**Hand-over after the customer visit: compact high-vacuum pump**

The customer builds bench mass spectrometers and small electron microscopes, and sells some coaters. They want a compact turbomolecular pump with its drive electronics built on, to hang under the chamber with its inlet up. They would take 4,000 a year.

**It mates with**
- Inlet: standard CF63 flange, 114 mm outside, eight bolts on 92.2 mm, copper gasket.
- Exhaust: KF16 to a small diaphragm pump.
- Vent and nitrogen purge: G1/8. Coater users bleed in nitrogen to protect the moving parts.
- Power and control: one 15-way D connector, 24 V DC. The instrument can spare 100 W.

**It must do**
- Nitrogen pumping speed: at least 70 l/s.
- Hydrogen compression: at least 100,000.
- Ultimate pressure: below 1e-9 mbar after a bake that brings our flange to 90 °C.
- Keep working with up to 15 mbar at the exhaust.
- Reach full speed within 3 minutes.
- Run without a fan in a room at 10 to 30 °C.
- Run 25,000 hours between services. The service is done from below, with the pump still on the chamber.

**Limits**
- Room: 150 x 150 mm in plan, exhaust port and controller included but not the customer's hose and cable, and 180 mm high.
- Mass: 5 kg at most, as the chamber carries it.
- No oil, grease or rubber where the chamber can see it. Venting must not carry oil vapour up into the chamber.
- The microscope people are sensitive to vibration. Benches also get knocked while the pump is running, and it has to survive that.
- Some users will want a splinter screen in the inlet.

**Price**
To win this we need a factory cost of about €1,200 each.

## Design

## What 70 l/s through a CF63 flange asks for

The flange leaves room for a 70 mm bore, so the rotor is 69 mm across. The first blade row sweeps from radius 17.8 to 34.5 mm, which is 27.4 cm². Nitrogen arrives at 11.8 l/s per cm², or 324 l/s, so the row must catch 22% of it. Steep, open blades at 38° should catch about 27%, or 86 l/s (estimate).

The other load cases:
- **Speed.** At 90,000 rpm the tips run at π × 0.069 × 1,500 = 325 m/s. The rotor's 60 mm skirt runs at 283 m/s, and its hoop stress is 2,810 × 283² = 225 MPa. 7075-T6 yields near 500 MPa. That is the free skirt alone: the shrunk seats and threaded balancing holes must still be worked out, warm and over many starts.
- **Run-up.** The rotor stores about 5.8 kJ (estimate). An 80 W drive needs 73 s for that, which leaves the rest of the 3 minutes for losses.
- **Knocks.** Something must catch the rotor before any blade or sleeve touches.

## Options weighed

| Question | Chosen | Rejected, and why |
|---|---|---|
| Rotor speed | 90,000 rpm | 60,000 rpm: the logarithm of compression follows speed, so 207,000 for hydrogen falls to about 3,500 |
| 15 mbar at the exhaust | Four helical drag passes, nested | One pass as long: 4 × 30 mm in line makes the pump about 262 mm high, against 180 |
| Upper bearing | Passive magnet rings | A second ball bearing puts oil above the blades. Active magnets need coils, sensors and amplifiers that €1,200 does not carry |
| Stator blades | Pressed sheet | Milling: 72,000 halves a year, with 16 or 22 vanes each |
| Casing | Steel top, aluminium body | All steel: the body holds over 300 cm³, so steel adds at least 1.5 kg and passes 5 kg |

## Ten blade rows, then four passes in the height of one

Ten rotor rows alternate with nine stators. Blade angles flatten from 38° to 20°, trading speed for compression. Stators are split in halves, because they must enter from the side between finished rows. Nesting rings space them 5.5 mm apart, and a 250 N wave spring clamps the stack.

Below the blades, the rotor's skirt and an inner sleeve drag gas down, up, down and up through 18-start grooves. The gaps are 0.25 to 0.35 mm at rest. The drag stage should hold about 24 mbar at no flow (estimate).

The inner sleeve is a separate piece shrunk into the rotor, since no tool turns the deep gap between the two.

## Holding the rotor without oil at the top

Magnet rings with a 0.5 mm gap centre the rotor's top. The outer stack stands 0.15 mm higher, which pulls the rotor up and preloads the ball bearing below. A nut reached through the inlet trims this by 0.4 mm each way.

The lower bearing is 5 x 13 x 4 mm with ceramic balls. Its mean diameter times speed is 9 × 90,000 = 0.81 million; an 8 x 22 mm bearing would reach 1.35 million. Felts feed it oil up a spinning cone.

The bearing sits in a metal support with three thin spring arms, damped by an O-ring. The rotor should then pass its resonances near 75 and 420 Hz on the way up and run at 1,500 Hz, below the next (estimates). Eight blade rows would put that one near 2,460 Hz. The two more lengthen the rotor from 127 to 138 mm, and even a uniform bar would then fall only to 2,460 × (127/138)² = about 2,080 Hz.

In a knock, the shaft's top lands in a dry backup bearing after 0.15 mm. Endwise, shoulders stop the shaft after 0.3 mm down or 0.4 mm up from its nominal place, inside the 0.6 mm under each stator sheet.

## Motor, venting and controller

A shaft seal would not live at this speed, so the motor runs in the vacuum and its wires leave through glass-sealed pins. All seals are static.

Vent air enters through a 0.8 mm restrictor and four holes between blades and drag stage, so it flushes oil vapour toward the exhaust. The purge port opens under the motor.

The controller's ribbed housing closes over the wiring on one side of the body. A soft pad takes the power stage's heat to it.

## Materials and processes at 4,000 a year

| Piece | Material | Process | What it asks of the shape |
|---|---|---|---|
| Envelope | 304L | Turned, milled, knife edge ground | Stack bore and post seat in one chucking |
| Body | 6061-T6 | Milled from block | Round slot ends |
| Rotor | 7075-T6 | Turned, five-axis milled | 1.55 mm between blades for a 1.5 mm cutter |
| Inner drag sleeve | 7075-T6 | Turned from tube | Even wall |
| Shaft | 420 stainless | Turned, hardened, ground | Rotor seat held to 0.004 mm |
| Stator halves | 5052-H32, 0.4 mm | Progressive die | Vanes bent on a hinge |
| Spacers, top ring | 6061-T6 | Turned | Parallel faces |
| Drag stators | 6061-T6 | Turned, grooves chased | Grooves run out at both ends |
| Magnet post; adjuster nut | 304L; 316L | Turned, post ground and silvered | Thread reliefs |
| Bearing support | 7075-T6 | Turned, arms wire-cut | Slots right through |
| Retaining and feed nuts, vent and purge screws | 303 | Turned | Lead-in chamfers |
| Backing port | 304L | Turned from hexagon bar | Spanner flats from the bar |
| Cartridge cap, side plug | 6061-T6 | Turned, drilled | Cap's cup and sealing face in one chucking |
| Felts, wick | Felt | Die cut | Webs of at least 3 mm |
| Controller housing | A380 | Die cast | Draft, ribs along the pull |
| Buttons | POM | Moulded | Flange to hold them in |

Bought: bearings, SmCo rings, frameless motor, springs, feedthrough, seals, D plug, dowel pins and screws. The circuit board is made to our layout.

## Building from the middle outwards

1. Shrink shaft, outer magnets and inner sleeve into the rotor, bond on the motor magnet and balance.
2. Bond the motor stator into the body, wire and screw on the feedthrough, and drop in the drag stators.
3. Lower the rotor. Fit the bearing support, retaining nut and feed nut from below.
4. Slide in stator halves, alternating with rings, and add the spring.
5. Press the dowel pins into the envelope, screw in the loaded magnet post, then screw the envelope down.
6. Fit oil cartridge, ports and controller. Set the preload and leak-test.

## Check against the brief

| Target | Verdict |
|---|---|
| CF63, KF16, G1/8, 15-way D | Met; the CF bolt holes are slotted outward by 3.6 mm |
| 70 l/s nitrogen | To be tested; estimate 86 |
| Hydrogen compression 100,000 | To be tested; blades 82^(10/8) = 247 × drag 840 = about 207,000 (estimate). Eight rows would reach only 82 × 840 = about 69,000, and nine 119,000, too near for an estimate |
| Below 1e-9 mbar, 90 °C bake | To be tested; rated 5e-10 mbar and 100 °C |
| 15 mbar exhaust | To be tested; rated 18 |
| 3 minutes to speed | To be tested |
| 24 V, 100 W | To be tested; rated 80 W at run-up. The wiring is sized for 3.5 A × 24 V = 84 W, but the board's current limit isn't in the model yet |
| No fan, 10 to 30 °C | To be tested; the casing may run 27 K above the room |
| 25,000 hours | To be tested |
| Service from below, pump on the chamber | Met: four M4 screws free the oil cartridge from below. To undo the feed nut the shaft must be held, and the socket in its top is reached only through the open inlet. So its lower end has a second one: a 2 mm key goes up through the nut's 2.6 mm bore, inside the hollow spanner that turns the nut |
| 150 x 150 x 180 mm | Met: 133 x 133 x 172, vent screw open |
| 5 kg | Met: 4.6 kg |
| No oil or rubber in the chamber's sight | Met: the highest O-ring is level with the lowest blade row, outside the stack. Gas creeping up the 0.03 mm gap there is tested with ultimate pressure |
| Oil-free venting | To be tested |
| Vibration, knocks | To be tested |
| Inlet screen | Open: the snap groove is drawn, the screen isn't yet. Its cost in pumping speed must be measured |
| €1,200 | Not costed; pressed stators, passive magnets and the cast housing serve it, the support's wire cutting doesn't. All pieces must be priced before release |

Weak spots I accept:
- The support's arms need about 41 minutes of wire cutting. Arms thick enough to mill, 0.8 mm in place of 0.5, would be about four times as stiff.
- The plug has no serial or analogue lines.

One stays open: the thermistor reads the motor's stator, not the rotor. The shrink fit that keeps the outer magnets whole is sized for 100 °C, so the rotor's heat under full gas load and in the bake must be worked out, and the cut-out set from it.

One I don't accept until it is tested: a seizing rotor. I take a stop within one turn as the shortest. The rotor's 5.8 kJ would then twist the joint with 5,800 / 2π = 923 N·m, while the four M5 envelope screws grip only about 4 × 5 kN × 0.15 × 48 mm = 144 N·m before they are loaded sideways. So two 6 mm dowel pins, 80 mm apart, carry the torque from envelope to body at 11.5 kN each. That shears the hardened pins at 410 MPa and presses on the body's 5.5 mm rim at 350 MPa, where 6061-T6 gives way near 390 MPa. Their upper ends press on the envelope at 11.5 kN / (6 × 6 mm) = 320 MPa, and 304L yields in plain tension from about 170 MPa. So more or thicker pins, or a sum that shows these seats hold, must come first. The test must show how short the stop really is, and that the pump stays whole and on its flange. The pump can't be released before that.

design.py (build123d, millimetres) builds the pieces and their assembly, and ends with product, the parts list, where each made piece names the folder of its shop programs. Its other words: bodies: what moves as one, the first standing still; joins: how the copies of a body hold; joints: a tree, each at 0 in the pose drawn; after: joints that move first; holds_by: the pair that keeps a setting, or hand, or load; flexible: thin and springy; stops: copies that meet at the end of a range; followers: pushed along until they touch; springs: their two ends; order: each copy with the way it comes from, and how far; show: about six seconds of the product at work; comes_out: pulls right out; along: threaded on before the wire is fixed; yearly: how many are made in a year; spec: the ratings, loads, sizes and flows of such a product; harnesses: wires and cables with their ends, holds and runs, cut to length; fills: oil, gas, sand, potting or vacuum in a vessel, not drawn; tolerances: datums, sizes and fits that matter, by piece. Part 1 of 2:

FILE: design.py
"""Compact turbomolecular pump, DN63 CF: ten blade rows over a four-pass drag stage, with its controller on the side."""
from math import cos, radians, sin, tan

from build123d import *


# Casing. Heights of the envelope, rotor and stators count from the joint face on top of the body.
ACROSS, ROUND_D, BODY_H, ENVELOPE_H = 100, 112, 92, 80
EDGE, THREAD_END, RUN_OUT = 0.3, 1.1, 1.5  # a thread ends short of its shoulder, and its nut is bored out past that
STACK_D, SPIGOT_D, SPIGOT_H, PLAY = 78, 82, 3, 0.06
TIE_R, TIE_ANGLE, TIE_TAP, TIE_WAY = 48, 50, 9, 9.5  # four M5 screws from below
DOWEL_R, DOWEL_ANGLE, DOWEL_D, DOWEL_L, DOWEL_PRESS, DOWEL_PLAY = 50, 37, 6, 12, 0.02, 0.1  # two pins carry the torque of a seizing rotor

# Inlet: CF63, with the bolt holes drawn out to slots
CF_D, CF_T, CF_PCD, CF_HOLE, CF_BOLTS, CF_SLOT = 114, 17.5, 92.2, 8.4, 8, 3.6
CF_WALL, CF_KNIFE, CF_TIP, CF_FLOOR, CF_FLANK, CF_EDGE = 82.5, 77.2, 0.65, 1.2, 20, 0.2
LEAK_BALL, LEAK_DEEP, LEAK_ANGLE = 5, 0.6, 67.5
INLET_D, THROAT_D, NECK_D, NECK_Z, WAIST_D, WAIST_Z, WAIST_H, SKIRT_H = 70, 68.6, 75, 57, 87, 45, 11, 24
LEDGE_Z, SCREEN_Z, SCREEN_W, SCREEN_D = 68, 71, 1.5, 70.8
SPIDER_Z, SPIDER_T, HUB_D, ARM_T, ARM_R, ARM_ANGLE = 58, 8, 20, 1.5, 4.5, 60

# Blade stack. The rotor turns clockwise, seen from the inlet.
RPM, TIP_D, BLADE_T, BLADE_ANGLE, ROW_H, ROW_GAP = 90000, 69, 0.4, 20, 2.5, 0.6
INLET_ROOT_T = 0.75  # the wide inlet blades are thicker at the root, which bends as speed untwists them
SHEET, SPOKE, SLIT, VANE_BEND_R, VANE_K, VANE_TIP, STATOR_RIM, NECK_GAP = 0.4, 1, 0.4, 0.4, 0.38, 34.2, 1.7, 0.5
COARSE, FINE = dict(root=20, vanes=32, angle=35), dict(root=24, vanes=44, angle=23)
STACK_Z, STAGE, SPACER_ID, NEST_D, NEST_H = 1, 5.5, 70, 75, 1.6
*FINE_Z, COARSE_Z = [STACK_Z + k * STAGE for k in range(9)]
STACK_SPRING, TOP_RING_H = (72.4, 77.4, 1.5), 1.3
STACK_TOP, ROTOR_TOP = COARSE_Z + SHEET + TOP_RING_H, SPIDER_Z - 1
COARSE_NECK, FINE_NECK = (s["root"] - STATOR_RIM - NECK_GAP for s in (COARSE, FINE))
SLEEVE_D, SLEEVE_ID, SLEEVE_Z, BELL_Z = 60, 56.6, -36, -2.5
ROWS = [  # top, height, root radius, blades, angle, radius of the neck below
    (ROTOR_TOP, 8, COARSE_NECK, 24, 38, COARSE_NECK),
    (COARSE_Z - ROW_GAP, ROW_H, FINE_NECK, 24, BLADE_ANGLE, FINE_NECK),
    *[(z - ROW_GAP, ROW_H, FINE["root"], 26, BLADE_ANGLE, FINE_NECK) for z in FINE_Z[:0:-1]],
    (STACK_Z - ROW_GAP, ROW_H, SLEEVE_D / 2, 30, BLADE_ANGLE, SLEEVE_D / 2)]
TRIM_Z, TRIM_HOLES, TRIM_D, TRIM_CORE, TRIM_TAP = [FINE_Z[k] + 0.9 for k in (0, 6)], 8, 2, 1.6, 3  # two rows of holes for balancing screws

# Holweck drag stage. Its four passes hold 24 mbar together; the gaps are those at rest.
DRAG_LEAD, DRAG_STARTS, DRAG_W, DRAG_DEEP = 60, 18, 2.5, 1.2
INNER_SLEEVE_D, INNER_SLEEVE_ID, SLEEVE_SHRINK, CEILING_Z = 47, 44, 0.08, -6  # speed tightens the inner sleeve in its seat
DRAG_TOP, DRAG_Z, DRAG_FLANGE, DRAG_RELIEF, DRAG_SEAL_Z, CENTRE_BORE, CENTRE_MOUTH = -5, -37, 2, 3, -25, 38, 1.5
OUTER_LAND, INNER_LAND, THIRD_LAND, CENTRE_LAND = SLEEVE_D / 2 + 0.35, SLEEVE_ID / 2 - 0.25, INNER_SLEEVE_D / 2 + 0.3, INNER_SLEEVE_ID / 2 - 0.25
GALLERY_D, GALLERY_H, AIR_D, AIR_Z, AIR_HOLES, LEAD_IN = 80, 20, 1.5, -4, 4, 0.5  # vent air comes in between blades and drag stage

# Magnetic bearing
POST_D, POST_THREAD, POST_PITCH, PROBE_D, POST_Z, POST_AF, POST_HEX = 14, 13, 0.5, 6, 34.5, 15, 2.2
STUB_D, STUB_PITCH, PILOT_D, PILOT_H, FUNNEL_D = 9, 0.75, 10, 1.5, 13
ADJUSTER_D, ADJUSTER_NOSE, ADJUSTER_Z, NOTCH_W, NOTCH_H, NOTCH_R, NOTCHES = 25, 5, 49, 3, 1.5, 11.5, 6
ADJUST = 0.4  # travel of the inner magnets each way
MAGNET_H, MAGNET_D, MAGNET_GAP, MAGNET_OUT, MOUTH_D, WAVE_H = 9, 18, 0.5, 23, 26, 2.5
PRELOAD_OFFSET = 0.15  # the outer rings stand higher and pull the rotor up with 13 N; a warm rotor adds to it
MAGNET_SHRINK = 0.09  # keeps the brittle outer rings from bursting at full speed and 100 C; fitted with the rotor at 140 C, the rings in liquid nitrogen
MAGNET_Z, MAGNET_SEAT_R, ADJUSTER_H = ADJUSTER_Z - MAGNET_H, (MAGNET_OUT - MAGNET_SHRINK) / 2, SPIDER_Z - ADJUST - ADJUSTER_Z
BACKUP, BACKUP_Z, BACKUP_GAP, CLIP, CLIP_GROOVE, RECESS_D, RECESS_Z = (5, 11, 5), 36.5, 0.15, (9, 11.6, 0.8), 0.9, 20, 33.5
CATCH, LIFT = 0.3, 0.1  # shoulders of the shaft stop the rotor short of the blades' gap; the upper one also leaves room for the preload to lift it

# Spindle, with heights from the base
BEARING, BEARING_RACE, BEARING_Z, BEARING_PRESS = (5, 13, 4), 7.6, 28, 0.025
SUPPORT_D, SUPPORT_H, SUPPORT_LIP, SUPPORT_GAP, RIM_ID, FLEX_R, FLEX_T, FLEX_SLOT, FLEX_ARC = 30, 6, 1, 0.2, 26, 12.2, 0.5, 0.5, 112.5
SUPPORT_Z = BEARING_Z + BEARING[2] - SUPPORT_H
DAMPER_D, DAMPER_CORD, DAMPER_ROOT, DAMPER_W, COLLAR_H, DRAIN_D, DRAIN_R = 22, 1.5, 19.5, 2, 3, 1.2, 8.2
PULLER_D, PULLER_PITCH, PULLER_TAP, PULLER_NOSE = 14, 0.75, 3.3, 2.5
RETAINER_D, RETAINER_ID, RETAINER_H, RETAINER_NOSE, RETAINER_PCD, FINE_PITCH, PIN_D, PIN_DEEP = 32, 20, 6.7, 2.5, 25, 1, 3, 4
FEED_H, FEED_TIP_D, FEED_AF, FEED_HEX, FEED_THREAD, FEED_TAP, FEED_PILOT = 17, 6, 5, 2.5, 4, 10, 2
MOTOR_D, MOTOR_BORE, MOTOR_H, MOTOR_Z, CORE_D, CORE_H, CORE_BORE, GLUE = 32, 15, 22, 40, 14, 16, 8, 0.05
CORE_Z = MOTOR_Z + (MOTOR_H - CORE_H) / 2
SHAFT_Z, SHAFT_D, SHAFT_NECK, SHAFT_SEAT, SOCKET_AF, SOCKET_H = 19.5, 13, 6.6, 10, 2.5, 3
KEY_AF, KEY_H, KEY_WAY = 2, 2.5, 2.6  # the shaft's lower socket, and the bore through the feed nut that leads the key to it
SHRINK, SHRINK_BAND = 0.045, 0.004  # fitted with the shaft in liquid nitrogen and the rotor at 175 C, for 30 minutes at most to keep its T6 temper
WELL_D, WELL_Z, WEB_D, WEB_T = 28, 36.8, 7, 1.5

# Oil cartridge
CAP_D, CAP_T, CAP_Z, CAP_PCD, CUP_D, CUP_ID, CUP_MOUTH, CUP_FLOOR, CUP_LIP = 59, 4, 2.5, 50, 36, 31, 29.5, 8, 0.8
FELT_T, FELT_ID, WICK_T, WICK_W, WICK_BITE = 3, 13, 1, 3, 0.35
CUP_TOP = CUP_FLOOR + 3 * FELT_T + WICK_T + CUP_LIP

# Body
FIN_SLOTS, FIN_W, FIN_DEEP, FIN_ROOT_R = [(52 + 10.5 * k, -20.5 if k < 3 else -11.5) for k in range(4)], 6, 5, 46.5  # height, front end
FIN_STARTS, FIN_END, FIN_CUTTER = (12, 12, 100, 100), 168, 50  # angles round the back, where the upper slots leave a boss for the vent
SHOULDER_Y, NOSE_W, NOSE_Y, NOSE_R = -25, 76, -47.5, 14
NOSE_Z = FIN_SLOTS[-1][0] + FIN_W / 2
BULGE_R, BULGE_BLEND, SEAT_Y, SEAT_H = 43, 10.5, -33, 48  # behind the controller
FLOOR_Z = BODY_H + DRAG_Z - 2 * DRAG_FLANGE
PORT_Z, PORT_THREAD, PORT_L, PORT_DEEP, PASSAGE_D, PASSAGE_X = 25, 22, 9, 13, 12, 19
PLUG_D, PLUG_T, PLUG_PINS, PLUG_TURN, COOLER_OFFSET, COOLER_SINK = 30, 2.5, 15, -15, 16, 0.4
TAP, FOOT_TAP, LEAD_TAP = 8, 9.5, 7.5  # depths of the body's threads
DUCT_D, DUCTS = 6, [(x, y) for x in (-20.5, 20.5) for y in (-3.7, 3.7)]
FEET = [(x, y) for x in (-30, 30) for y in (-22, 22)]
G18_D, G18_PITCH, G18_L, G18_DEEP, G18_HEAD, G18_MOUTH = 9.728, 0.907, 8, 17, 16, 10  # G1/8 vent and purge ports
VENT_AT, PURGE_AT, BLEED_D, BLEED_END, KNOB_H, PURGE_H, PURGE_AF, PURGE_SOCKET = (17, 78), (-8, 39), 4, 8, 8, 5, 5, 4
VENT_D, VENT_END, VENT_CROSS, VENT_Z = 2.5, -1, 0.8, -1.9
KF_D, KF_RECESS, KF_RECESS_H, KF_RIM, KF_TAPER, KF_TUBE, KF_BORE, KF_L, KF_AF, KF_HEX, KF_BEVEL = 30, 17.2, 2.5, 3, 15, 20, 15, 26, 32, 6, 1  # KF16
LEAD_D, LEAD_Z, LEAD_SCREWS, LEAD_T, LEAD_SPIGOT, LEAD_PCD, PIN_AIR, PIN_VACUUM = 18, 35, 28, 3, 2, 6, 7, 5  # feedthrough
LEAD_DEEP, WAY_D, WAY_Z, WAY_END = 15, 8, 38, 12  # the chamber behind it takes the slack of the stator's leads, which come in through the way
MOUNT_AT, MOUNT, MOUNT_FLOOR, SADDLE_H, TIE_SLOT = (-23.5, 40), (9.5, 15, 6), 1.5, 5, (3, 1.1)  # tie mount; the step over the seat keeps it from turning
SQUEEZE, GLAND = 0.75, 1.3  # depth and width of an O-ring's rebate, in cords

# Controller: X across, Y up from its middle, Z outward from the body's shoulders
BOX_Z, BOX_H, BOX_DEEP, BOX_R, WALL, DRAFT, BROW_R = 46.5, 89, 47, 5, 2.5, 3, 6
RIB_PITCH, RIB_R, FLUTE_W, FLUTE_R, FLUTE_DEEP, FILL_DEEP = 13, 1, 9.8, 4, 7.5, 3.5
FLUTES, FILL_TOPS = [k * RIB_PITCH for k in range(-3, 4)], [-23.5, -14, -8, -8, -8, -14, -23.5]
EAR_X, EAR_Y, EAR_Z, EAR_R = 43.5, 40.5, 23, 4.2
RIM_W, RIM_Z, RIM_R, RIM_Y, RIM_DRAFT = 87, 27, 18, 45.3, 1.5
BAY_W, BAY_DEEP, SHUT_OFF = NOSE_W + 2.2, SHOULDER_Y - NOSE_Y + 0.4, 4  # the bay for the body's nose; its sides lean so that core and cavity shut cleanly
LABEL_W, LABEL_H, LABEL_R, LABEL_Z, LABEL_T, LABEL_SUNK = 34, 62, 5, 24.75, 0.25, 0.4
LAMP_D, LAMP_Z, LAMP_Y = 2, 30.5, [26, 21, 16]
ROOM_Z = BOX_DEEP - FLUTE_DEEP - WALL
BOARD_W, BOARD_H, BOARD_R, BOARD_T, BOARD_Z, BOARD_TAP = 88, 64, 3, 1.6, 34, 5.5
BOARD_SCREWS = [(x * 2.5 * RIB_PITCH, y) for x in (-1, 1) for y in (-27.5, 27.5)]
DSUB_AT, DSUB_SCREWS, DSUB_SHELL, DSUB_BODY, DSUB_HOLE, JACK_L = (-10, 14), 33.3, (26.5, 9), (27.5, 10.7), (28.8, 11.4), 5  # DA-15 logic plug and its panel cut-out
DSUB_PITCH, DSUB_ROWS, DSUB_BACK, DSUB_CUPS = 2.74, 2.84, 6, 9  # its pins, and how far its body and solder cups reach in
BUTTON_Y, BUTTON_D, BUTTON_Z, USB_Y, USB_HOLE, PORT_DEPTH = [12, 20], 3, 31.7, -2, (12, 9), 31
BUTTON_PROUD, BUTTON_FLANGE, BUTTON_PIP, BUTTON_TRAVEL = 1.2, (4.5, 1), (1.5, 0.45), 0.25
HEADERS = dict(power=(-26, -26), logic=(-31, -8), motor=(-4, -26), thermistor=(12, -16))  # pin 1 on the board; the tall plugs stand clear of feedthrough and solder cups
PAD_AT, PAD_SIZE, PAD_T = (0, 6), (30, 24), 3.5  # soft thermal pad under the motor bridge, squeezed to 3

# Wiring: net, colour and pin at each end; then the holds, and the points through which the fitter leads each run
AMPS, SIGNAL_AMPS, CONTACT_AMPS = 3.5, 0.01, 5
PHASES = [("PHASE1", "brown", 1, 1), ("PHASE2", "yellow", 2, 2), ("PHASE3", "blue", 3, 3)]
THERMISTOR = [("HEAT", "white", 4, 1), ("GND", "grey", 5, 2)]
SUPPLY = [("SUPPLY", "red", 6, 1), ("SUPPLY", "red", 13, 1), ("GND", "black", 8, 2), ("GND", "black", 15, 2)]
CONTROL = [("START_IN", "green", 1, 1), ("STANDBY_IN", "violet", 2, 2), ("NORMAL", "orange", 3, 3), ("GND", "grey", 9, 4)]
EPOXY_AT, EPOXY_WAY, TIE_AT, FORK_AT = [0.5, SEAT_Y + LEAD_DEEP, 35.7], [1, -3, 0], [MOUNT_AT[0], SEAT_Y - SADDLE_H - 2.5, MOUNT_AT[1]], [-23, -43, 18.5]
COIL = [[5, -23, 33], [1, -22.5, 28.5], [-6, -21.5, 31.5], [-5, -21.5, 39], [-1, -24, 37.5]]
PIN_BEND, SERVICE_LOOP = [-8, -47, 38], [[-35, -42, 36], [-39, -43, 28], [-34, -44, 19.5]]
SUPPLY_LOOP, CONTROL_LOOP = [[28, -38, 31], [17, -39, 29], [17, -37, 22]], [[26, -39, 45], [17, -42, 43], [21, -42, 38]]

UP, DOWN = (Align.CENTER, Align.CENTER, Align.MIN), (Align.CENTER, Align.CENTER, Align.MAX)
CUT = Mode.SUBTRACT


def polar(r, angle):
    return r * cos(radians(angle)), r * sin(radians(angle))


TIES = [polar(TIE_R, angle) for angle in (TIE_ANGLE, 180 - TIE_ANGLE, 180 + TIE_ANGLE, -TIE_ANGLE)]
DOWELS = [polar(DOWEL_R, angle) for angle in (DOWEL_ANGLE, 180 - DOWEL_ANGLE)]
CAP_SCREWS = [polar(CAP_PCD / 2, 45 + 90 * k) for k in range(4)]
CAP_JACKS = [polar(CAP_PCD / 2, 180 * k) for k in range(2)]
LEAD_PINS = [polar(LEAD_PCD / 2, 54 - 72 * k) for k in range(5)]
DSUB_PINS = [(((count - 1) / 2 - k) * DSUB_PITCH, side * DSUB_ROWS / 2) for count, side in ((8, -1), (7, 1)) for k in range(count)]
EARS = [(x, y) for x in (-EAR_X, EAR_X) for y in (-EAR_Y, EAR_Y)]


def turned(*profiles):
    """A solid of revolution about Z through (radius, z) points."""
    with BuildPart() as p:
        with BuildSketch(Plane.XZ):
            Polygon(*[q for profile in profiles for q in profile], align=None)
        revolve(axis=Axis.Z)
    return p.part.solid()


def tube(bore, d, h):
    return turned([(bore / 2, 0), (d / 2, 0), (d / 2, h), (bore / 2, h)])


def drilled(d, depth, tap=0, tap_depth=0):
    """A blind hole down from z = 0, with the drill's point and its thread."""
    thread = [(tap / 2, 0), (tap / 2, -tap_depth), (d / 2, -tap_depth)] if tap else [(d / 2, 0)]
    return turned([(0, 0)], thread, [(d / 2, -depth), (0, -depth - d / 2 * tan(radians(31)))])


def rebate(d, cord):
    """The seat of an O-ring round a spigot of diameter d: its diameter and depth."""
    return d + 2 * GLAND * cord, SQUEEZE * cord


# Turned profiles run from the top down.
KNIFE_Z, CF_BACK, SPIDER_TOP = ENVELOPE_H - CF_TIP, ENVELOPE_H - CF_T, SPIDER_Z + SPIDER_T
POST_TOP, STUB_Z = SPIDER_TOP - (FUNNEL_D - STUB_D) / 2, SPIDER_Z + PILOT_H + THREAD_END
KNIFE = [(CF_WALL / 2, KNIFE_Z - (CF_WALL - CF_KNIFE) / 2 * tan(radians(CF_FLANK))), (CF_KNIFE / 2, KNIFE_Z), (CF_KNIFE / 2 - 0.3, ENVELOPE_H - CF_FLOOR)]
RECESS_MOUTH = [(CF_WALL / 2 + CF_EDGE, ENVELOPE_H), (CF_WALL / 2, ENVELOPE_H - CF_EDGE)]
FLANGE_OUT = [(CF_D / 2 - EDGE, ENVELOPE_H), (CF_D / 2, ENVELOPE_H - EDGE), (CF_D / 2, CF_BACK + EDGE), (CF_D / 2 - EDGE, CF_BACK)]
NECK_OUT = [(NECK_D / 2, CF_BACK), (NECK_D / 2, NECK_Z), (WAIST_D / 2, WAIST_Z), (WAIST_D / 2, WAIST_Z - WAIST_H), (ROUND_D / 2, SKIRT_H)]
SKIRT_OUT = [(ROUND_D / 2, 0), ((SPIGOT_D - PLAY) / 2, 0), ((SPIGOT_D - PLAY) / 2, EDGE - SPIGOT_H), ((SPIGOT_D - PLAY) / 2 - EDGE, -SPIGOT_H)]
INLET_IN = [(INLET_D / 2 + EDGE, ENVELOPE_H - CF_FLOOR), (INLET_D / 2, ENVELOPE_H - CF_FLOOR - EDGE), (INLET_D / 2, LEDGE_Z + 0.5),
            (THROAT_D / 2, LEDGE_Z), (THROAT_D / 2, SPIDER_TOP)]
HUB_IN = [(FUNNEL_D / 2, SPIDER_TOP), (STUB_D / 2, POST_TOP), (STUB_D / 2, STUB_Z + 0.1), (PILOT_D / 2, STUB_Z + 0.1), (PILOT_D / 2, SPIDER_Z)]
STACK_IN = [(INLET_D / 2, SPIDER_Z), (INLET_D / 2, STACK_TOP + STACK_SPRING[2]), (STACK_D / 2, STACK_TOP + STACK_SPRING[2]),
            (STACK_D / 2, 2 - SPIGOT_H), (STACK_D / 2 + 0.8, -SPIGOT_H)]


def spider_windows():
    with BuildSketch() as s:
        Circle(THROAT_D / 2)
        Circle(HUB_D / 2, mode=CUT)
        with PolarLocations(THROAT_D / 4, 3, ARM_ANGLE):
            Rectangle(THROAT_D / 2 + 1, ARM_T, mode=CUT)
        fillet([v for v in s.vertices() if abs(v.Y) > 0.01], ARM_R)
    return s.sketch


def make_envelope():
    with BuildPart() as p:
        add(turned(FLANGE_OUT, NECK_OUT, SKIRT_OUT, (RECESS_MOUTH + KNIFE + INLET_IN + HUB_IN + STACK_IN)[::-1]))
        with Locations((0, 0, SCREEN_Z)):  # snap groove for an inlet screen
            Cylinder(SCREEN_D / 2, SCREEN_W, align=UP, mode=CUT)
        chamfer(p.edges(Select.LAST).filter_by(Plane.XY).group_by(SortBy.RADIUS)[0], CF_EDGE)
        with BuildSketch(Plane.XY.offset(SPIDER_Z)):
            add(spider_windows())
        extrude(amount=SPIDER_T, mode=CUT)
        with BuildPart(mode=CUT):  # the spider's upper edges are broken as far as the wall
            with BuildSketch(Plane.XY.offset(SPIDER_TOP - CF_EDGE)):
                add(spider_windows())
            extrude(amount=CF_EDGE, taper=-45)
            Cylinder(THROAT_D / 2 - CF_EDGE, ENVELOPE_H, align=UP, mode=Mode.INTERSECT)
        with BuildSketch(Plane.XY.offset(CF_BACK)):
            with PolarLocations((CF_PCD + CF_SLOT) / 2, CF_BOLTS):
                SlotCenterToCenter(CF_SLOT, CF_HOLE)
        extrude(amount=CF_T, mode=CUT)
        chamfer(p.edges(Select.LAST).filter_by(Plane.XY), CF_EDGE)
        with Locations((0, 0, ENVELOPE_H - LEAK_DEEP + LEAK_BALL / 2)):  # leak-test grooves
            with PolarLocations(CF_WALL / 2 - 1, 2, LEAK_ANGLE):
                Cylinder(LEAK_BALL / 2, CF_D / 4, rotation=(0, 90, 0), align=UP, mode=CUT)
        with PolarLocations(ACROSS / 2, 4):  # flats
            Box(ROUND_D - ACROSS, ACROSS, WAIST_Z, align=(Align.MIN, Align.CENTER, Align.MIN), mode=CUT)
        chamfer(p.faces().filter_by_position(Axis.Z, -0.01, 0.01)[0].outer_wire().edges(), EDGE)  # foot of the skirt
        with Locations(*[Pos(x, y) * Rot(180, 0, 0) for x, y in TIES]):
            add(drilled(4.2, TIE_TAP + 2.5, 5, TIE_TAP), mode=CUT)
            Cone(5 / 2, 5 / 2 + EDGE, EDGE, align=DOWN, mode=CUT)
        with Locations(*[Pos(x, y) * Rot(180, 0, 0) for x, y in DOWELS]):
            add(drilled(DOWEL_D - DOWEL_PRESS, DOWEL_L / 2 + 1), mode=CUT)
    return p.part


# Faces of the body, each with Z outward
BASE = Plane((0, 0, 0), (1, 0, 0), (0, 0, -1))
LEFT = Plane((-ACROSS / 2, 0, PORT_Z), (0, -1, 0), (-1, 0, 0))
RIGHT = Plane((ACROSS / 2, 0, PORT_Z), (0, 1, 0), (1, 0, 0))
BACK = Plane((0, ACROSS / 2, 0), (1, 0, 0), (0, 1, 0))
SHOULDER = Plane((0, SHOULDER_Y, BOX_Z), (1, 0, 0), (0, -1, 0))
SEAT = Plane((0, SEAT_Y, LEAD_Z), (1, 0, 0), (0, -1, 0))
SIDES = [(face, side, [(-side * s * COOLER_OFFSET, s * COOLER_OFFSET) for s in (-1, 1)]) for face, side in ((LEFT, -1), (RIGHT, 1))]  # with the holes for a cooling block
VENT, PURGE = [(x, -z) for x, z in (VENT_AT, PURGE_AT)]
WAY, TIE_MOUNT = (0, WAY_Z - LEAD_Z), (MOUNT_AT[0], MOUNT_AT[1] - LEAD_Z)
SEAT_TAPS = [(-LEAD_SCREWS / 2, 0), (LEAD_SCREWS / 2, 0), TIE_MOUNT]
RETAINER_Z, SUPPORT_TOP = SUPPORT_Z - RETAINER_H, SUPPORT_Z + SUPPORT_H
BASE_BORES = [(CAP_D + 1, CAP_Z + CAP_T), (rebate(CUP_D, 2)[0], CAP_Z + CAP_T + rebate(CUP_D, 2)[1]), (CUP_D, CUP_TOP + 0.5),
              (RETAINER_D, SUPPORT_Z - 0.6), (RETAINER_D - FINE_PITCH, SUPPORT_Z + 1), (SUPPORT_D, SUPPORT_TOP), (RIM_ID, SUPPORT_TOP + SUPPORT_GAP),
              (DAMPER_D, WELL_Z - WEB_T), (WEB_D, WELL_Z)]
TOP_BORES = [rebate(SPIGOT_D, 2), (SPIGOT_D, SPIGOT_H + 0.5), (GALLERY_D, GALLERY_H), (STACK_D, BODY_H - FLOOR_Z), (MOTOR_D + GLUE, BODY_H - MOTOR_Z),
             (WELL_D, BODY_H - WELL_Z)]
PORT_BORES = [rebate(PORT_THREAD, 2), (PORT_THREAD + 0.4, 2.5), (PORT_THREAD, PORT_L + 2), (PORT_THREAD - FINE_PITCH, PORT_DEEP), (PASSAGE_D, ACROSS / 2 - PASSAGE_X)]
G18_BORES = [rebate(G18_MOUTH, 1.5), (G18_MOUTH, 2.2), (G18_D, G18_L + 2), (8.8, G18_DEEP)]
LEAD_BORES = [rebate(LEAD_D, 1.5), (LEAD_D, LEAD_DEEP)]


def stepped(bores):
    """Flat-bottomed bores in line, down from z = 0, as (diameter, depth)."""
    tops = [0] + [depth for _, depth in bores]
    return turned([(0, 0)], *[[(d / 2, -top), (d / 2, -depth)] for (d, depth), top in zip(bores, tops)], [(0, -tops[-1])])


def lead_in(d, depth):
    """The chamfer that eases an O-ring or a lead into a bore."""
    return turned([(0, -depth), (d / 2 + LEAD_IN, -depth), (d / 2, -depth - LEAD_IN), (0, -depth - LEAD_IN)])


def body_plan(nose=False):
    with BuildSketch() as s:
        Circle(ROUND_D / 2)
        with Locations((0, SHOULDER_Y)):
            Rectangle(ACROSS, ACROSS / 2 - SHOULDER_Y, align=(Align.CENTER, Align.MIN), mode=Mode.INTERSECT)
        if nose:
            RectangleRounded(NOSE_W, -2 * NOSE_Y, NOSE_R)
        else:
            Circle(BULGE_R)
            fillet([v for v in s.vertices() if abs(v.Y - SHOULDER_Y) < 0.01 and abs(v.X) < BULGE_R], BULGE_BLEND)
    return s.sketch


def make_body():
    with BuildPart() as p:
        extrude(body_plan(), NOSE_Z)
        extrude(Pos(0, 0, NOSE_Z) * body_plan(nose=True), BODY_H - NOSE_Z)
        with Locations(*[(s * (NOSE_W + ACROSS) / 2, SHOULDER_Y, 0) for s in (-1, 1)]):  # shoulders for the controller
            Box(ACROSS, BULGE_R, BODY_H, align=(Align.CENTER, Align.MAX, Align.MIN), mode=CUT)
        with Locations((0, SEAT_Y, 0)):  # seat of the feedthrough
            Box(ACROSS, BULGE_R, SEAT_H, align=(Align.CENTER, Align.MAX, Align.MIN), mode=CUT)
        for (z, end), start in zip(FIN_SLOTS, FIN_STARTS):  # cooling slots
            with BuildSketch(Plane.YZ.offset(ACROSS / 2), Plane.YZ.offset(FIN_DEEP - ACROSS / 2)):
                with Locations((end + ACROSS / 2, z)):
                    SlotOverall(ACROSS, FIN_W)
            extrude(amount=-FIN_DEEP, mode=CUT)
            with BuildSketch(Plane.XY.offset(z - FIN_W / 2)):
                SlotArc(Edge.make_circle(FIN_ROOT_R + FIN_CUTTER / 2, start_angle=start, end_angle=FIN_END), FIN_CUTTER)
            extrude(amount=FIN_W, mode=CUT)
        with Locations(BASE):
            add(stepped(BASE_BORES), mode=CUT)
            add(lead_in(DAMPER_D, SUPPORT_TOP + SUPPORT_GAP), mode=CUT)
            with Locations(*FEET):
                add(drilled(4.2, FOOT_TAP + 2.5, 5, FOOT_TAP), mode=CUT)
            with Locations(*[(x, y, -CAP_Z - CAP_T) for x, y in CAP_SCREWS]):
                add(drilled(3.3, TAP + 2, 4, TAP), mode=CUT)
        with Locations(*[(x, y, 0) for x, y in TIES if y > 0]):
            Cylinder(TIE_WAY / 2, NOSE_Z, align=UP, mode=CUT)
        with Locations((0, 0, BODY_H)):
            add(stepped(TOP_BORES), mode=CUT)
            add(lead_in(STACK_D, GALLERY_H), mode=CUT)
            with Locations(*TIES):
                Hole(5.5 / 2, BODY_H - NOSE_Z)
            with Locations(*DOWELS):
                add(drilled(DOWEL_D + DOWEL_PLAY, DOWEL_L / 2 + 0.5), mode=CUT)
            with Locations(*DUCTS):  # from the drag stage down to the side ports
                add(drilled(DUCT_D, BODY_H - PORT_Z), mode=CUT)
        for face, _, holes in SIDES:
            with Locations(face):
                add(stepped(PORT_BORES), mode=CUT)
                with Locations(*holes):
                    add(drilled(4.2, TAP + 2, 5, TAP), mode=CUT)
                    Cone(5 / 2, 5 / 2 + COOLER_SINK, COOLER_SINK, align=DOWN, mode=CUT)
        with Locations(BACK):
            with Locations(VENT, PURGE):  # the vent opens into the gallery
                add(stepped(G18_BORES), mode=CUT)
            with Locations(PURGE):  # into the well under the motor
                add(drilled(BLEED_D, ACROSS / 2 - BLEED_END), mode=CUT)
        with Locations(SEAT):
            add(stepped(LEAD_BORES), mode=CUT)
            with Locations(WAY):
                Hole(WAY_D / 2, -SEAT_Y - WAY_END)
                add(lead_in(WAY_D, LEAD_DEEP), mode=CUT)
            with Locations(*SEAT_TAPS):
                add(drilled(2.5, LEAD_TAP + 1.5, 3, LEAD_TAP), mode=CUT)
        with Locations(SHOULDER):
            with Locations(*EARS):
                add(drilled(2.5, TAP + 1.5, 3, TAP), mode=CUT)
    return p.part


ROTOR_IN = [(MOUTH_D / 2, ROTOR_TOP), (MOUTH_D / 2, ADJUSTER_Z + 1), (MAGNET_SEAT_R + EDGE, ADJUSTER_Z + 1), (MAGNET_SEAT_R, ADJUSTER_Z + 1 - EDGE),
            (MAGNET_SEAT_R, MAGNET_Z + PRELOAD_OFFSET), (RECESS_D / 2, MAGNET_Z + PRELOAD_OFFSET), (RECESS_D / 2, RECESS_Z), (SHAFT_SEAT / 2, RECESS_Z)]
BELL_IN = [(SHAFT_SEAT / 2, BELL_Z + 0.5), (SHAFT_SEAT / 2 + 0.5, BELL_Z), ((INNER_SLEEVE_D - SLEEVE_SHRINK) / 2, BELL_Z),
           ((INNER_SLEEVE_D - SLEEVE_SHRINK) / 2, CEILING_Z), (SLEEVE_ID / 2, CEILING_Z), (SLEEVE_ID / 2, SLEEVE_Z)]


def radial(r, z, count):
    """Places evenly spaced round a cylinder, each with Z outward."""
    return [Rot(0, 0, 360 * k / count) * Pos(r, 0, z) * Rot(0, 90, 0) for k in range(count)]


def make_rotor():
    with BuildPart() as p:
        for top, h, root, count, angle, _ in ROWS:
            lean, slant = h / tan(radians(angle)) / 2, sin(radians(angle))
            foot, tip = (t / slant / 2 for t in (INLET_ROOT_T if top == ROTOR_TOP else BLADE_T, BLADE_T))
            with BuildPart(mode=Mode.PRIVATE) as blade:
                with BuildSketch(Plane.XY.offset(top)):
                    Polygon((root - 1, -lean - foot), (TIP_D / 2 + 1, -lean - tip), (TIP_D / 2 + 1, -lean + tip), (root - 1, -lean + foot), align=None)
                extrude(amount=h / slant, dir=(0, *polar(1, -angle)))
                Cylinder(TIP_D / 2, 2 * ENVELOPE_H, mode=Mode.INTERSECT)
            with PolarLocations(0, count):
                add(blade.part)
        hub = [q for top, h, root, _, _, neck in ROWS for q in ((root, top), (root, top - h), (neck, top - h))]
        necks = [(row[5], below[0]) for row, below in zip(ROWS, ROWS[1:])] + [(SLEEVE_D / 2, SLEEVE_Z)]
        outline = [q for k, neck in enumerate(necks) for q in (*hub[3 * k:3 * k + 3], neck)]
        add(turned(list(dict.fromkeys(outline)), (ROTOR_IN + BELL_IN)[::-1]))
        with Locations(*[place for z in TRIM_Z for place in radial(FINE_NECK, z, TRIM_HOLES)]):
            add(drilled(TRIM_CORE, TRIM_TAP + 1, TRIM_D, TRIM_TAP), mode=CUT)
    return p.part


def make_inner_drag_sleeve():  # apart from the rotor, as no tool turns the deep gap between the sleeves
    return tube(INNER_SLEEVE_ID, INNER_SLEEVE_D, BELL_Z - SLEEVE_Z)


def vane_corners(stage, slit=0.0):
    """One vane in the flat, from its hinge round to its hinge; with slit, the far side of the cut round it."""
    step, hinge = radians(360 / stage["vanes"]), (SPOKE - slit) / 2
    inner, outer = stage["root"] - slit, VANE_TIP + slit
    return [(inner, hinge), *[(x, x * tan(step) - (SPOKE / 2 + SLIT - slit) / cos(step)) for x in (inner, outer)], (outer, hinge)]


def vane_slit(stage):
    vane = vane_corners(stage)
    return vane_corners(stage, SLIT) + [(VANE_TIP, (SPOKE - SLIT) / 2), vane[2], vane[1], (stage["root"], (SPOKE - SLIT) / 2)]


def vane_allowance(stage):
    return radians(stage["angle"]) * (VANE_BEND_R + VANE_K * SHEET)


def stator_plan(stage):
    with BuildSketch() as s:
        Circle(NEST_D / 2 - 0.1)
        Circle(stage["root"] - STATOR_RIM, mode=CUT)
        Rectangle(STACK_D, STACK_D, align=(Align.CENTER, Align.MIN), mode=Mode.INTERSECT)
    return s.sketch


def make_stator_half(stage):
    corners, half = vane_corners(stage), stage["vanes"] // 2
    hinge = Axis((0, SPOKE / 2, SHEET + VANE_BEND_R), (1, 0, 0))
    with BuildPart() as vane:
        with BuildSketch():
            Polygon(corners[0], *[(x, y - vane_allowance(stage)) for x, y in corners[1:3]], corners[3], align=None)
        leaf = extrude(amount=SHEET, dir=(0, 0, 1), mode=Mode.PRIVATE)
        add(leaf.rotate(hinge, stage["angle"]))
        revolve(leaf.faces().sort_by(Axis.Y)[0], hinge, stage["angle"])
    with BuildPart() as p:
        with BuildSketch():
            add(stator_plan(stage))
            with PolarLocations(0, half, angular_range=180):
                Polygon(*corners[::-1], align=None, mode=CUT)
                Polygon(*vane_slit(stage)[::-1], align=None, mode=CUT)
        extrude(amount=SHEET)
        with PolarLocations(0, half, angular_range=180):
            add(vane.part)
    return p.part


def make_coarse_stator_half():
    return make_stator_half(COARSE)


def make_fine_stator_half():
    return make_stator_half(FINE)


STACK_R = (STACK_D - PLAY) / 2
SKIRT_IN = [(SPACER_ID / 2, 0), (NEST_D / 2, 0), (NEST_D / 2, EDGE - NEST_H), (NEST_D / 2 + EDGE, -NEST_H)]


def spigot(top, d=NEST_D - PLAY, h=NEST_H - 0.2):
    return [(d / 2, top), (d / 2, top - h), (STACK_R, top - h)]


SPACER_TOP, RING_TOP = spigot(STAGE - SHEET), spigot(TOP_RING_H + 1, STACK_SPRING[0] - 0.4, 1)


def stack_ring(top):
    """Its skirt shuts in two stator halves and centres on the spigot of the ring below."""
    return turned([(SPACER_ID / 2, top[0][1])], top, [(STACK_R, -NEST_H)], SKIRT_IN[::-1])


def make_fine_spacer():
    return stack_ring(SPACER_TOP)


def make_top_ring():  # carries the stack spring
    return stack_ring(RING_TOP)


DRAG_PITCH, INNER_TOP, CENTRE_TOP, CENTRE_Z = DRAG_LEAD / DRAG_STARTS, CEILING_Z - 1, BELL_Z - 1, DRAG_Z - DRAG_FLANGE
GROOVE_Z = DRAG_Z + EDGE - 2 * DRAG_PITCH


def drag_groove(r0, r1, lefthand):
    """A square helical groove, which starts below the stators."""
    with BuildPart() as p:
        with BuildLine():
            Helix(DRAG_LEAD, -GROOVE_Z, r0, (0, 0, GROOVE_Z), lefthand=lefthand)
        with BuildSketch(Plane.XZ):
            with Locations((r0, GROOVE_Z)):
                Rectangle(r1 - r0, DRAG_W, align=Align.MIN)
        sweep(is_frenet=True)
    return p.part


DRAG_SEAL_D, DRAG_SEAL_W, RELIEF_DEEP = STACK_D - 2 * rebate(STACK_D, 2)[1], 3, DRAG_DEEP + 0.1
OUTER_DRAG_IN = [(SPACER_ID / 2, STACK_Z), (SPACER_ID / 2, DRAG_TOP), (OUTER_LAND, DRAG_TOP), (OUTER_LAND, DRAG_Z)]
DRAG_SEAL_SEAT = [(r, DRAG_SEAL_Z + s * DRAG_SEAL_W / 2) for r, s in ((STACK_R, 1), (DRAG_SEAL_D / 2, 1), (DRAG_SEAL_D / 2, -1), (STACK_R, -1))]


def make_outer_drag_stator():  # its O-ring keeps backing gas from going round the drag stage
    with BuildPart() as p:
        add(turned(spigot(STACK_Z), DRAG_SEAL_SEAT, [(STACK_R, DRAG_Z)], OUTER_DRAG_IN[::-1]))
        with PolarLocations(0, DRAG_STARTS):  # first pass, right-handed: the gas goes down
            add(drag_groove(OUTER_LAND - 0.5, OUTER_LAND + DRAG_DEEP, False), mode=CUT)
        with Locations(*radial(STACK_R, AIR_Z, AIR_HOLES)):
            Hole(AIR_D / 2, STACK_R - SPACER_ID / 2 + 0.5)
    return p.part


def drag_core(bore, land, top, z):
    """A stator inside a sleeve, with its flange under z. Its grooves are left-handed: the gas comes up."""
    relief, root, end = z + DRAG_RELIEF, land - RELIEF_DEEP, z - DRAG_FLANGE
    with BuildPart() as p:
        add(turned([(bore, top), (land, top), (land, relief), (bore, relief)]))
        with Locations((0, 0, z - DRAG_Z)):
            with PolarLocations(0, DRAG_STARTS):
                add(drag_groove(land - DRAG_DEEP, land + 0.5, True), mode=CUT)
        add(turned([(bore, relief), (root, relief), (root, z), (STACK_R, z), (STACK_R, end + 0.5), (STACK_R - 0.5, end), (bore, end)]))
    return p.part


def make_inner_drag_stator():
    with BuildPart() as p:
        add(drag_core(THIRD_LAND, INNER_LAND, INNER_TOP, DRAG_Z))
        with PolarLocations(0, DRAG_STARTS):  # third pass, right-handed: the gas goes down
            add(drag_groove(THIRD_LAND - 0.5, THIRD_LAND + DRAG_DEEP, False), mode=CUT)
    return p.part


def make_centre_drag_stator():  # from the fourth pass the gas falls past the motor, and the chamfer opens the ducts to it
    with BuildPart() as p:
        add(drag_core(CENTRE_BORE / 2, CENTRE_LAND, CENTRE_TOP, CENTRE_Z))
        with Locations((0, 0, CENTRE_Z - DRAG_FLANGE)):
            Cone(CENTRE_BORE / 2 + CENTRE_MOUTH, CENTRE_BORE / 2, CENTRE_MOUTH, align=UP, mode=CUT)
    return p.part


FOOT_Z, STOP_Z, STEM_R, PILOT_R, BACKUP_R = MAGNET_Z - WAVE_H, ADJUSTER_Z - ADJUST, POST_D / 2 - 0.02, PILOT_D / 2 - 0.01, BACKUP[1] / 2 + 0.01
POST_OUT = [(STUB_D / 2 - 0.4, POST_TOP), (STUB_D / 2, POST_TOP - 0.4), (STUB_D / 2, SPIDER_Z + PILOT_H), (PILOT_R, SPIDER_Z + PILOT_H), (PILOT_R, SPIDER_Z),
            (POST_THREAD / 2 - EDGE, SPIDER_Z), (POST_THREAD / 2, SPIDER_Z - EDGE), (POST_THREAD / 2, STOP_Z), (STEM_R, STOP_Z), (STEM_R, FOOT_Z),
            (MAGNET_D / 2, FOOT_Z), (MAGNET_D / 2, POST_Z)]
POST_FUNNEL = [(PROBE_D / 2 + 0.7, POST_TOP), (PROBE_D / 2, POST_TOP - 1)]
POST_SEAT = [(PROBE_D / 2, BACKUP_Z + BACKUP[2] + 0.5), (BACKUP[1] / 2 - 1, BACKUP_Z + BACKUP[2] + 0.5), (BACKUP[1] / 2 - 1, BACKUP_Z + BACKUP[2]),
             (BACKUP_R, BACKUP_Z + BACKUP[2]), (BACKUP_R, POST_Z)]


def make_magnet_post():  # screwed into the spider from below with a socket wrench; the adjuster stops on the shoulder of its stem
    with BuildPart() as p:
        add(turned(POST_OUT, (POST_FUNNEL + POST_SEAT)[::-1]))
        with Locations((0, 0, BACKUP_Z)):
            Cylinder(CLIP[1] / 2, CLIP_GROOVE, align=DOWN, mode=CUT)
        with BuildSketch(Plane.XY.offset(POST_Z)):
            Circle(MAGNET_D)
            RegularPolygon(POST_AF / 2, 6, major_radius=False, mode=CUT)
        extrude(amount=POST_HEX, mode=CUT)
    return p.part


ADJUSTER_OUT = [(MAGNET_D / 2 - EDGE, 0), (MAGNET_D / 2 - EDGE, ADJUSTER_NOSE), (ADJUSTER_D / 2, ADJUSTER_NOSE), (ADJUSTER_D / 2, ADJUSTER_H)]
ADJUSTER_IN = [(POST_THREAD / 2, ADJUSTER_H), (POST_THREAD / 2, RUN_OUT), (POST_THREAD / 2 + 0.05, RUN_OUT), (POST_THREAD / 2 + 0.05, 0)]


def make_adjuster_nut():  # its nose keeps the flange clear of the spinning outer magnets
    with BuildPart() as p:
        add(turned(ADJUSTER_OUT, ADJUSTER_IN))
        with BuildSketch(Plane.XY.offset(ADJUSTER_H)):
            with PolarLocations(NOTCH_R + NOTCH_W, NOTCHES, 30):
                SlotCenterToCenter(2 * NOTCH_W, NOTCH_W)
        extrude(amount=-NOTCH_H, mode=CUT)
    return p.part


SHAFT_TOP, COLLAR_Z, SEAT_TOP = BODY_H + BACKUP_Z + BACKUP[2], BODY_H + BELL_Z, BODY_H + RECESS_Z - 0.5
UP_CATCH, DOWN_CATCH, PILOT_Z = BODY_H + BACKUP_Z - CATCH - LIFT, WELL_Z + CATCH, BEARING_Z - FEED_PILOT
JOURNAL_R, SEAT_R, CORE_R = BACKUP[0] / 2 - BACKUP_GAP, (SHAFT_SEAT + SHRINK) / 2, CORE_BORE / 2 - 0.02
RACE_R = BEARING[0] / 2 - 0.002  # a slip fit: the feed nut clamps the inner ring, and is centred by the same seat
SHAFT_UPPER = [(JOURNAL_R - EDGE, SHAFT_TOP), (JOURNAL_R, SHAFT_TOP - EDGE), (JOURNAL_R, UP_CATCH), (SHAFT_NECK / 2, UP_CATCH), (SHAFT_NECK / 2, SEAT_TOP),
               (SEAT_R - EDGE, SEAT_TOP), (SEAT_R, SEAT_TOP - 1), (SEAT_R, COLLAR_Z), (SHAFT_D / 2, COLLAR_Z)]
SHAFT_LOWER = [(SHAFT_D / 2, CORE_Z + CORE_H), (CORE_R, CORE_Z + CORE_H), (CORE_R, DOWN_CATCH), (SHAFT_NECK / 2, DOWN_CATCH), (SHAFT_NECK / 2, SUPPORT_TOP),
               (RACE_R, SUPPORT_TOP), (RACE_R, PILOT_Z), (FEED_THREAD / 2, PILOT_Z), (FEED_THREAD / 2, SHAFT_Z + 0.5), (FEED_THREAD / 2 - 0.5, SHAFT_Z)]


def make_shaft():
    with BuildPart() as p:
        add(turned([(0, SHAFT_TOP)], SHAFT_UPPER, SHAFT_LOWER, [(0, SHAFT_Z)]))
        with Locations((0, 0, SHAFT_TOP)):
            add(drilled(SOCKET_AF, SOCKET_H + 1), mode=CUT)
        with BuildSketch(Plane.XY.offset(SHAFT_TOP)):
            RegularPolygon(SOCKET_AF / 2, 6, major_radius=False)
        extrude(amount=-SOCKET_H, mode=CUT)
        with Locations(Pos(0, 0, SHAFT_Z) * Rot(180, 0, 0)):  # lower socket, for service from below
            add(drilled(KEY_AF, KEY_H + 1), mode=CUT)
        with BuildSketch(Plane.XY.offset(SHAFT_Z)):
            RegularPolygon(KEY_AF / 2, 6, major_radius=False)
        extrude(amount=KEY_H, mode=CUT)
    return p.part


COLLAR_R, SUPPORT_R, DAMPER_Z, LIP_ID = DAMPER_D / 2 - BACKUP_GAP, SUPPORT_D / 2 - 0.02, SUPPORT_H + COLLAR_H / 2, BEARING[1] - 2
SUPPORT_COLLAR = [(COLLAR_R, SUPPORT_H + COLLAR_H), (COLLAR_R, SUPPORT_H), (SUPPORT_R - EDGE, SUPPORT_H), (SUPPORT_R, SUPPORT_H - EDGE)]
SUPPORT_NOSE = [(SUPPORT_R, 0), (RETAINER_ID / 2 - 0.4, 0), (RETAINER_ID / 2 - 0.4, -PULLER_NOSE)]
SUPPORT_WELL = [(DAMPER_ROOT / 2 - 0.7, SUPPORT_H + COLLAR_H), (DAMPER_ROOT / 2 - 0.7, SUPPORT_H + SUPPORT_LIP), (LIP_ID / 2, SUPPORT_H + SUPPORT_LIP)]
SUPPORT_SEAT = [(LIP_ID / 2, SUPPORT_H), ((BEARING[1] - BEARING_PRESS) / 2, SUPPORT_H), ((BEARING[1] - BEARING_PRESS) / 2, SUPPORT_H - BEARING[2]),
                ((PULLER_D - PULLER_PITCH) / 2, SUPPORT_H - BEARING[2]), ((PULLER_D - PULLER_PITCH) / 2, -PULLER_NOSE)]
DRAINS = [polar(DRAIN_R, 120 * k) for k in range(3)]


def flex_slots():
    """Each slot runs outside one spring arm and then inside the next."""
    step = (FLEX_T + FLEX_SLOT) / 2
    with BuildSketch() as slot:
        for side in (-1, 1):
            SlotArc(Edge.make_circle(FLEX_R - side * step, start_angle=min(0, side * FLEX_ARC), end_angle=max(0, side * FLEX_ARC)), FLEX_SLOT)
        with Locations((FLEX_R, 0)):
            Rectangle(2 * step, FLEX_SLOT)
    with BuildSketch() as s:
        with PolarLocations(0, 3):
            add(slot.sketch)
    return s.sketch


def make_bearing_support():  # three wire-cut arms of 160 N/mm radially, which lead the bearing's heat to the rim; the O-ring on the collar damps them
    with BuildPart() as p:
        add(turned(SUPPORT_COLLAR, SUPPORT_NOSE, (SUPPORT_WELL + SUPPORT_SEAT)[::-1]))
        with Locations((0, 0, DAMPER_Z - DAMPER_W / 2)):
            add(tube(DAMPER_ROOT, DAMPER_D, DAMPER_W), mode=CUT)
        with Locations((0, 0, -PULLER_NOSE)):  # thread for the extractor
            Cylinder(PULLER_D / 2, PULLER_TAP, align=UP, mode=CUT)
        with Locations(*DRAINS):
            Hole(DRAIN_D / 2)
        extrude(flex_slots(), SUPPORT_H, mode=CUT)
    return p.part


RETAINER_OUT = [(SUPPORT_D / 2 - 0.2, RETAINER_H), (SUPPORT_D / 2 - 0.2, RETAINER_H - RETAINER_NOSE + 0.6), (RETAINER_D / 2 - 0.6, RETAINER_H - RETAINER_NOSE + 0.6),
                (RETAINER_D / 2, RETAINER_H - RETAINER_NOSE), (RETAINER_D / 2, 0)]
RETAINER_IN = [(RIM_ID / 2, RETAINER_H), (RIM_ID / 2, RETAINER_H - SUPPORT_GAP), (RETAINER_ID / 2, RETAINER_H - SUPPORT_GAP), (RETAINER_ID / 2, 0)]

def make_retaining_nut():
    with BuildPart() as p:
        add(turned(RETAINER_OUT, RETAINER_IN[::-1]))
        with PolarLocations(RETAINER_PCD / 2, 4):  # for the pin spanner; the oil drains through them
            Hole(PIN_D / 2)
    return p.part


FEED_OUT = [(BEARING_RACE / 2, 0), (FEED_TIP_D / 2, FEED_HEX - FEED_H), (FEED_TIP_D / 2, -FEED_H)]


def make_oil_feed_nut():
    with BuildPart() as p:
        add(turned([(0, 0)], FEED_OUT, [(0, -FEED_H)]))
        add(drilled(3.3, FEED_TAP + 1.5, FEED_THREAD, FEED_TAP), mode=CUT)
        Cylinder(BEARING[0] / 2, FEED_PILOT + RUN_OUT, align=DOWN, mode=CUT)
        Hole(KEY_WAY / 2)
        with BuildSketch(Plane.XY.offset(-FEED_H)):
            Circle(FEED_TIP_D)
            RegularPolygon(FEED_AF / 2, 6, major_radius=False, mode=CUT)
        extrude(amount=FEED_HEX, mode=CUT)
    return p.part


CAP_OUT = [(CUP_D / 2 - 0.6, CUP_TOP - CAP_Z), (CUP_D / 2 - 0.05, CUP_TOP - CAP_Z - 1), (CUP_D / 2 - 0.05, CAP_T), (CAP_D / 2, CAP_T), (CAP_D / 2, 0)]
CAP_IN = [(r, z - CAP_Z) for r, z in ((CUP_MOUTH / 2, CUP_TOP), (CUP_MOUTH / 2, CUP_TOP - CUP_LIP), (CUP_ID / 2, CUP_TOP - CUP_LIP), (CUP_ID / 2, CUP_FLOOR), (0, CUP_FLOOR))]


def make_cartridge_cap():  # its lip keeps the felts in
    with BuildPart() as p:
        add(turned(CAP_OUT, [(0, 0)], CAP_IN[::-1]))
        with Locations(*CAP_SCREWS):
            Hole(4.5 / 2)
        with Locations(*CAP_JACKS):  # M4: two of its screws jack it out
            Hole(4 / 2)
    return p.part


def make_oil_felt():
    return tube(FELT_ID, CUP_ID, FELT_T)


def wick_plan():
    with BuildSketch() as s:
        Circle(CUP_ID / 2)
        Circle(FELT_ID / 2, mode=CUT)
        with PolarLocations(FEED_TIP_D / 2 - WICK_BITE, 3):  # tips that press on the cone of the feed nut
            Rectangle(FELT_ID / 2, WICK_W, align=(Align.MIN, Align.CENTER))
    return s.sketch


def make_wick():
    with BuildPart() as p:
        extrude(wick_plan(), WICK_T)
    return p.part


def screwed_end(d, length):
    """The threaded end of a plug, down from its head."""
    return [(d / 2, 0), (d / 2, 0.6 - length), (d / 2 - 0.6, -length)]


def head(d, h):
    return [(d / 2 - 0.5, h), (d / 2, h - 0.5), (d / 2, 0)]


def make_side_plug():
    with BuildPart() as p:
        add(turned([(0, PLUG_T)], head(PLUG_D, PLUG_T), screwed_end(PORT_THREAD, PORT_L), [(0, -PORT_L)]))
        with Locations((0, 0, PLUG_T)):
            with GridLocations(PLUG_PINS, 0, 2, 1):
                add(drilled(PIN_D, PIN_DEEP), mode=CUT)
    return p.part


KF_CORNER = KF_AF / 2 / cos(radians(30)) + 0.1
KF_FACE = [(KF_D / 2 - EDGE, KF_L), (KF_D / 2, KF_L - EDGE)]
KF_BACK = [(KF_D / 2, KF_L - KF_RIM + EDGE), *[(r, KF_L - KF_RIM - (KF_D / 2 - r) * tan(radians(KF_TAPER))) for r in (KF_D / 2 - EDGE, KF_TUBE / 2)]]
KF_HEX_TOP, KF_HEX_FOOT = [(KF_AF / 2 - EDGE, KF_HEX), (KF_CORNER, KF_HEX - KF_BEVEL)], [(KF_CORNER, KF_BEVEL), (KF_AF / 2 - EDGE, 0)]
KF_IN = [(KF_RECESS / 2 + EDGE, KF_L), (KF_RECESS / 2, KF_L - EDGE), (KF_RECESS / 2, KF_L - KF_RECESS_H), (KF_BORE / 2 + EDGE, KF_L - KF_RECESS_H),
         (KF_BORE / 2, KF_L - KF_RECESS_H - EDGE)]


def make_backing_port():
    with BuildPart() as p:
        add(turned(KF_FACE, KF_BACK, [(KF_TUBE / 2, KF_HEX)], KF_HEX_TOP, KF_HEX_FOOT, screwed_end(PORT_THREAD, PORT_L), [(KF_BORE / 2, -PORT_L)], KF_IN[::-1]))
        with BuildSketch():
            RegularPolygon(KF_AF / 2, 6, major_radius=False)
        extrude(amount=KF_L, both=True, mode=Mode.INTERSECT)
    return p.part


def make_vent_screw():  # backed off three turns, it lets air past its O-ring and through its drilling; the knurl is not drawn
    with BuildPart() as p:
        add(turned([(0, KNOB_H)], head(G18_HEAD, KNOB_H), screwed_end(G18_D, G18_L), [(0, -G18_L)]))
        with Locations(Pos(0, 0, -G18_L) * Rot(180, 0, 0)):
            add(drilled(VENT_D, G18_L + VENT_END), mode=CUT)
        with Locations(*radial(G18_D / 2, VENT_Z, 1)):  # the restrictor, clear of the O-ring
            Hole(VENT_CROSS / 2, G18_D / 2)
    return p.part


def make_purge_plug():
    with BuildPart() as p:
        add(turned([(0, PURGE_H)], head(G18_HEAD, PURGE_H), screwed_end(G18_D, G18_L), [(0, -G18_L)]))
        with Locations((0, 0, PURGE_H)):
            add(drilled(PURGE_AF, PURGE_SOCKET + 1), mode=CUT)
        with BuildSketch(Plane.XY.offset(PURGE_H)):
            RegularPolygon(PURGE_AF / 2, 6, major_radius=False)
        extrude(amount=-PURGE_SOCKET, mode=CUT)
    return p.part


def flank(side, y, z, sunk=0):
    """The plane of the controller's left (-1) or right (1) wall, with x upward and z outward."""
    out = Vector(side * cos(radians(DRAFT)), 0, sin(radians(DRAFT)))
    return Plane(Vector(side * (ACROSS / 2 - z * tan(radians(DRAFT))), y, z) - out * sunk, (0, 1, 0), out)


def tongue(width, depth, r, draft):
    """A round-nosed plan that stands out from the joint face, with draft on its sides."""
    with BuildSketch() as s:
        with Locations((0, -1)):
            Trapezoid(width, depth + 1, 90 - draft, align=(Align.CENTER, Align.MIN))
        fillet(s.vertices().group_by(Axis.Y)[-1], r)
    return s.sketch
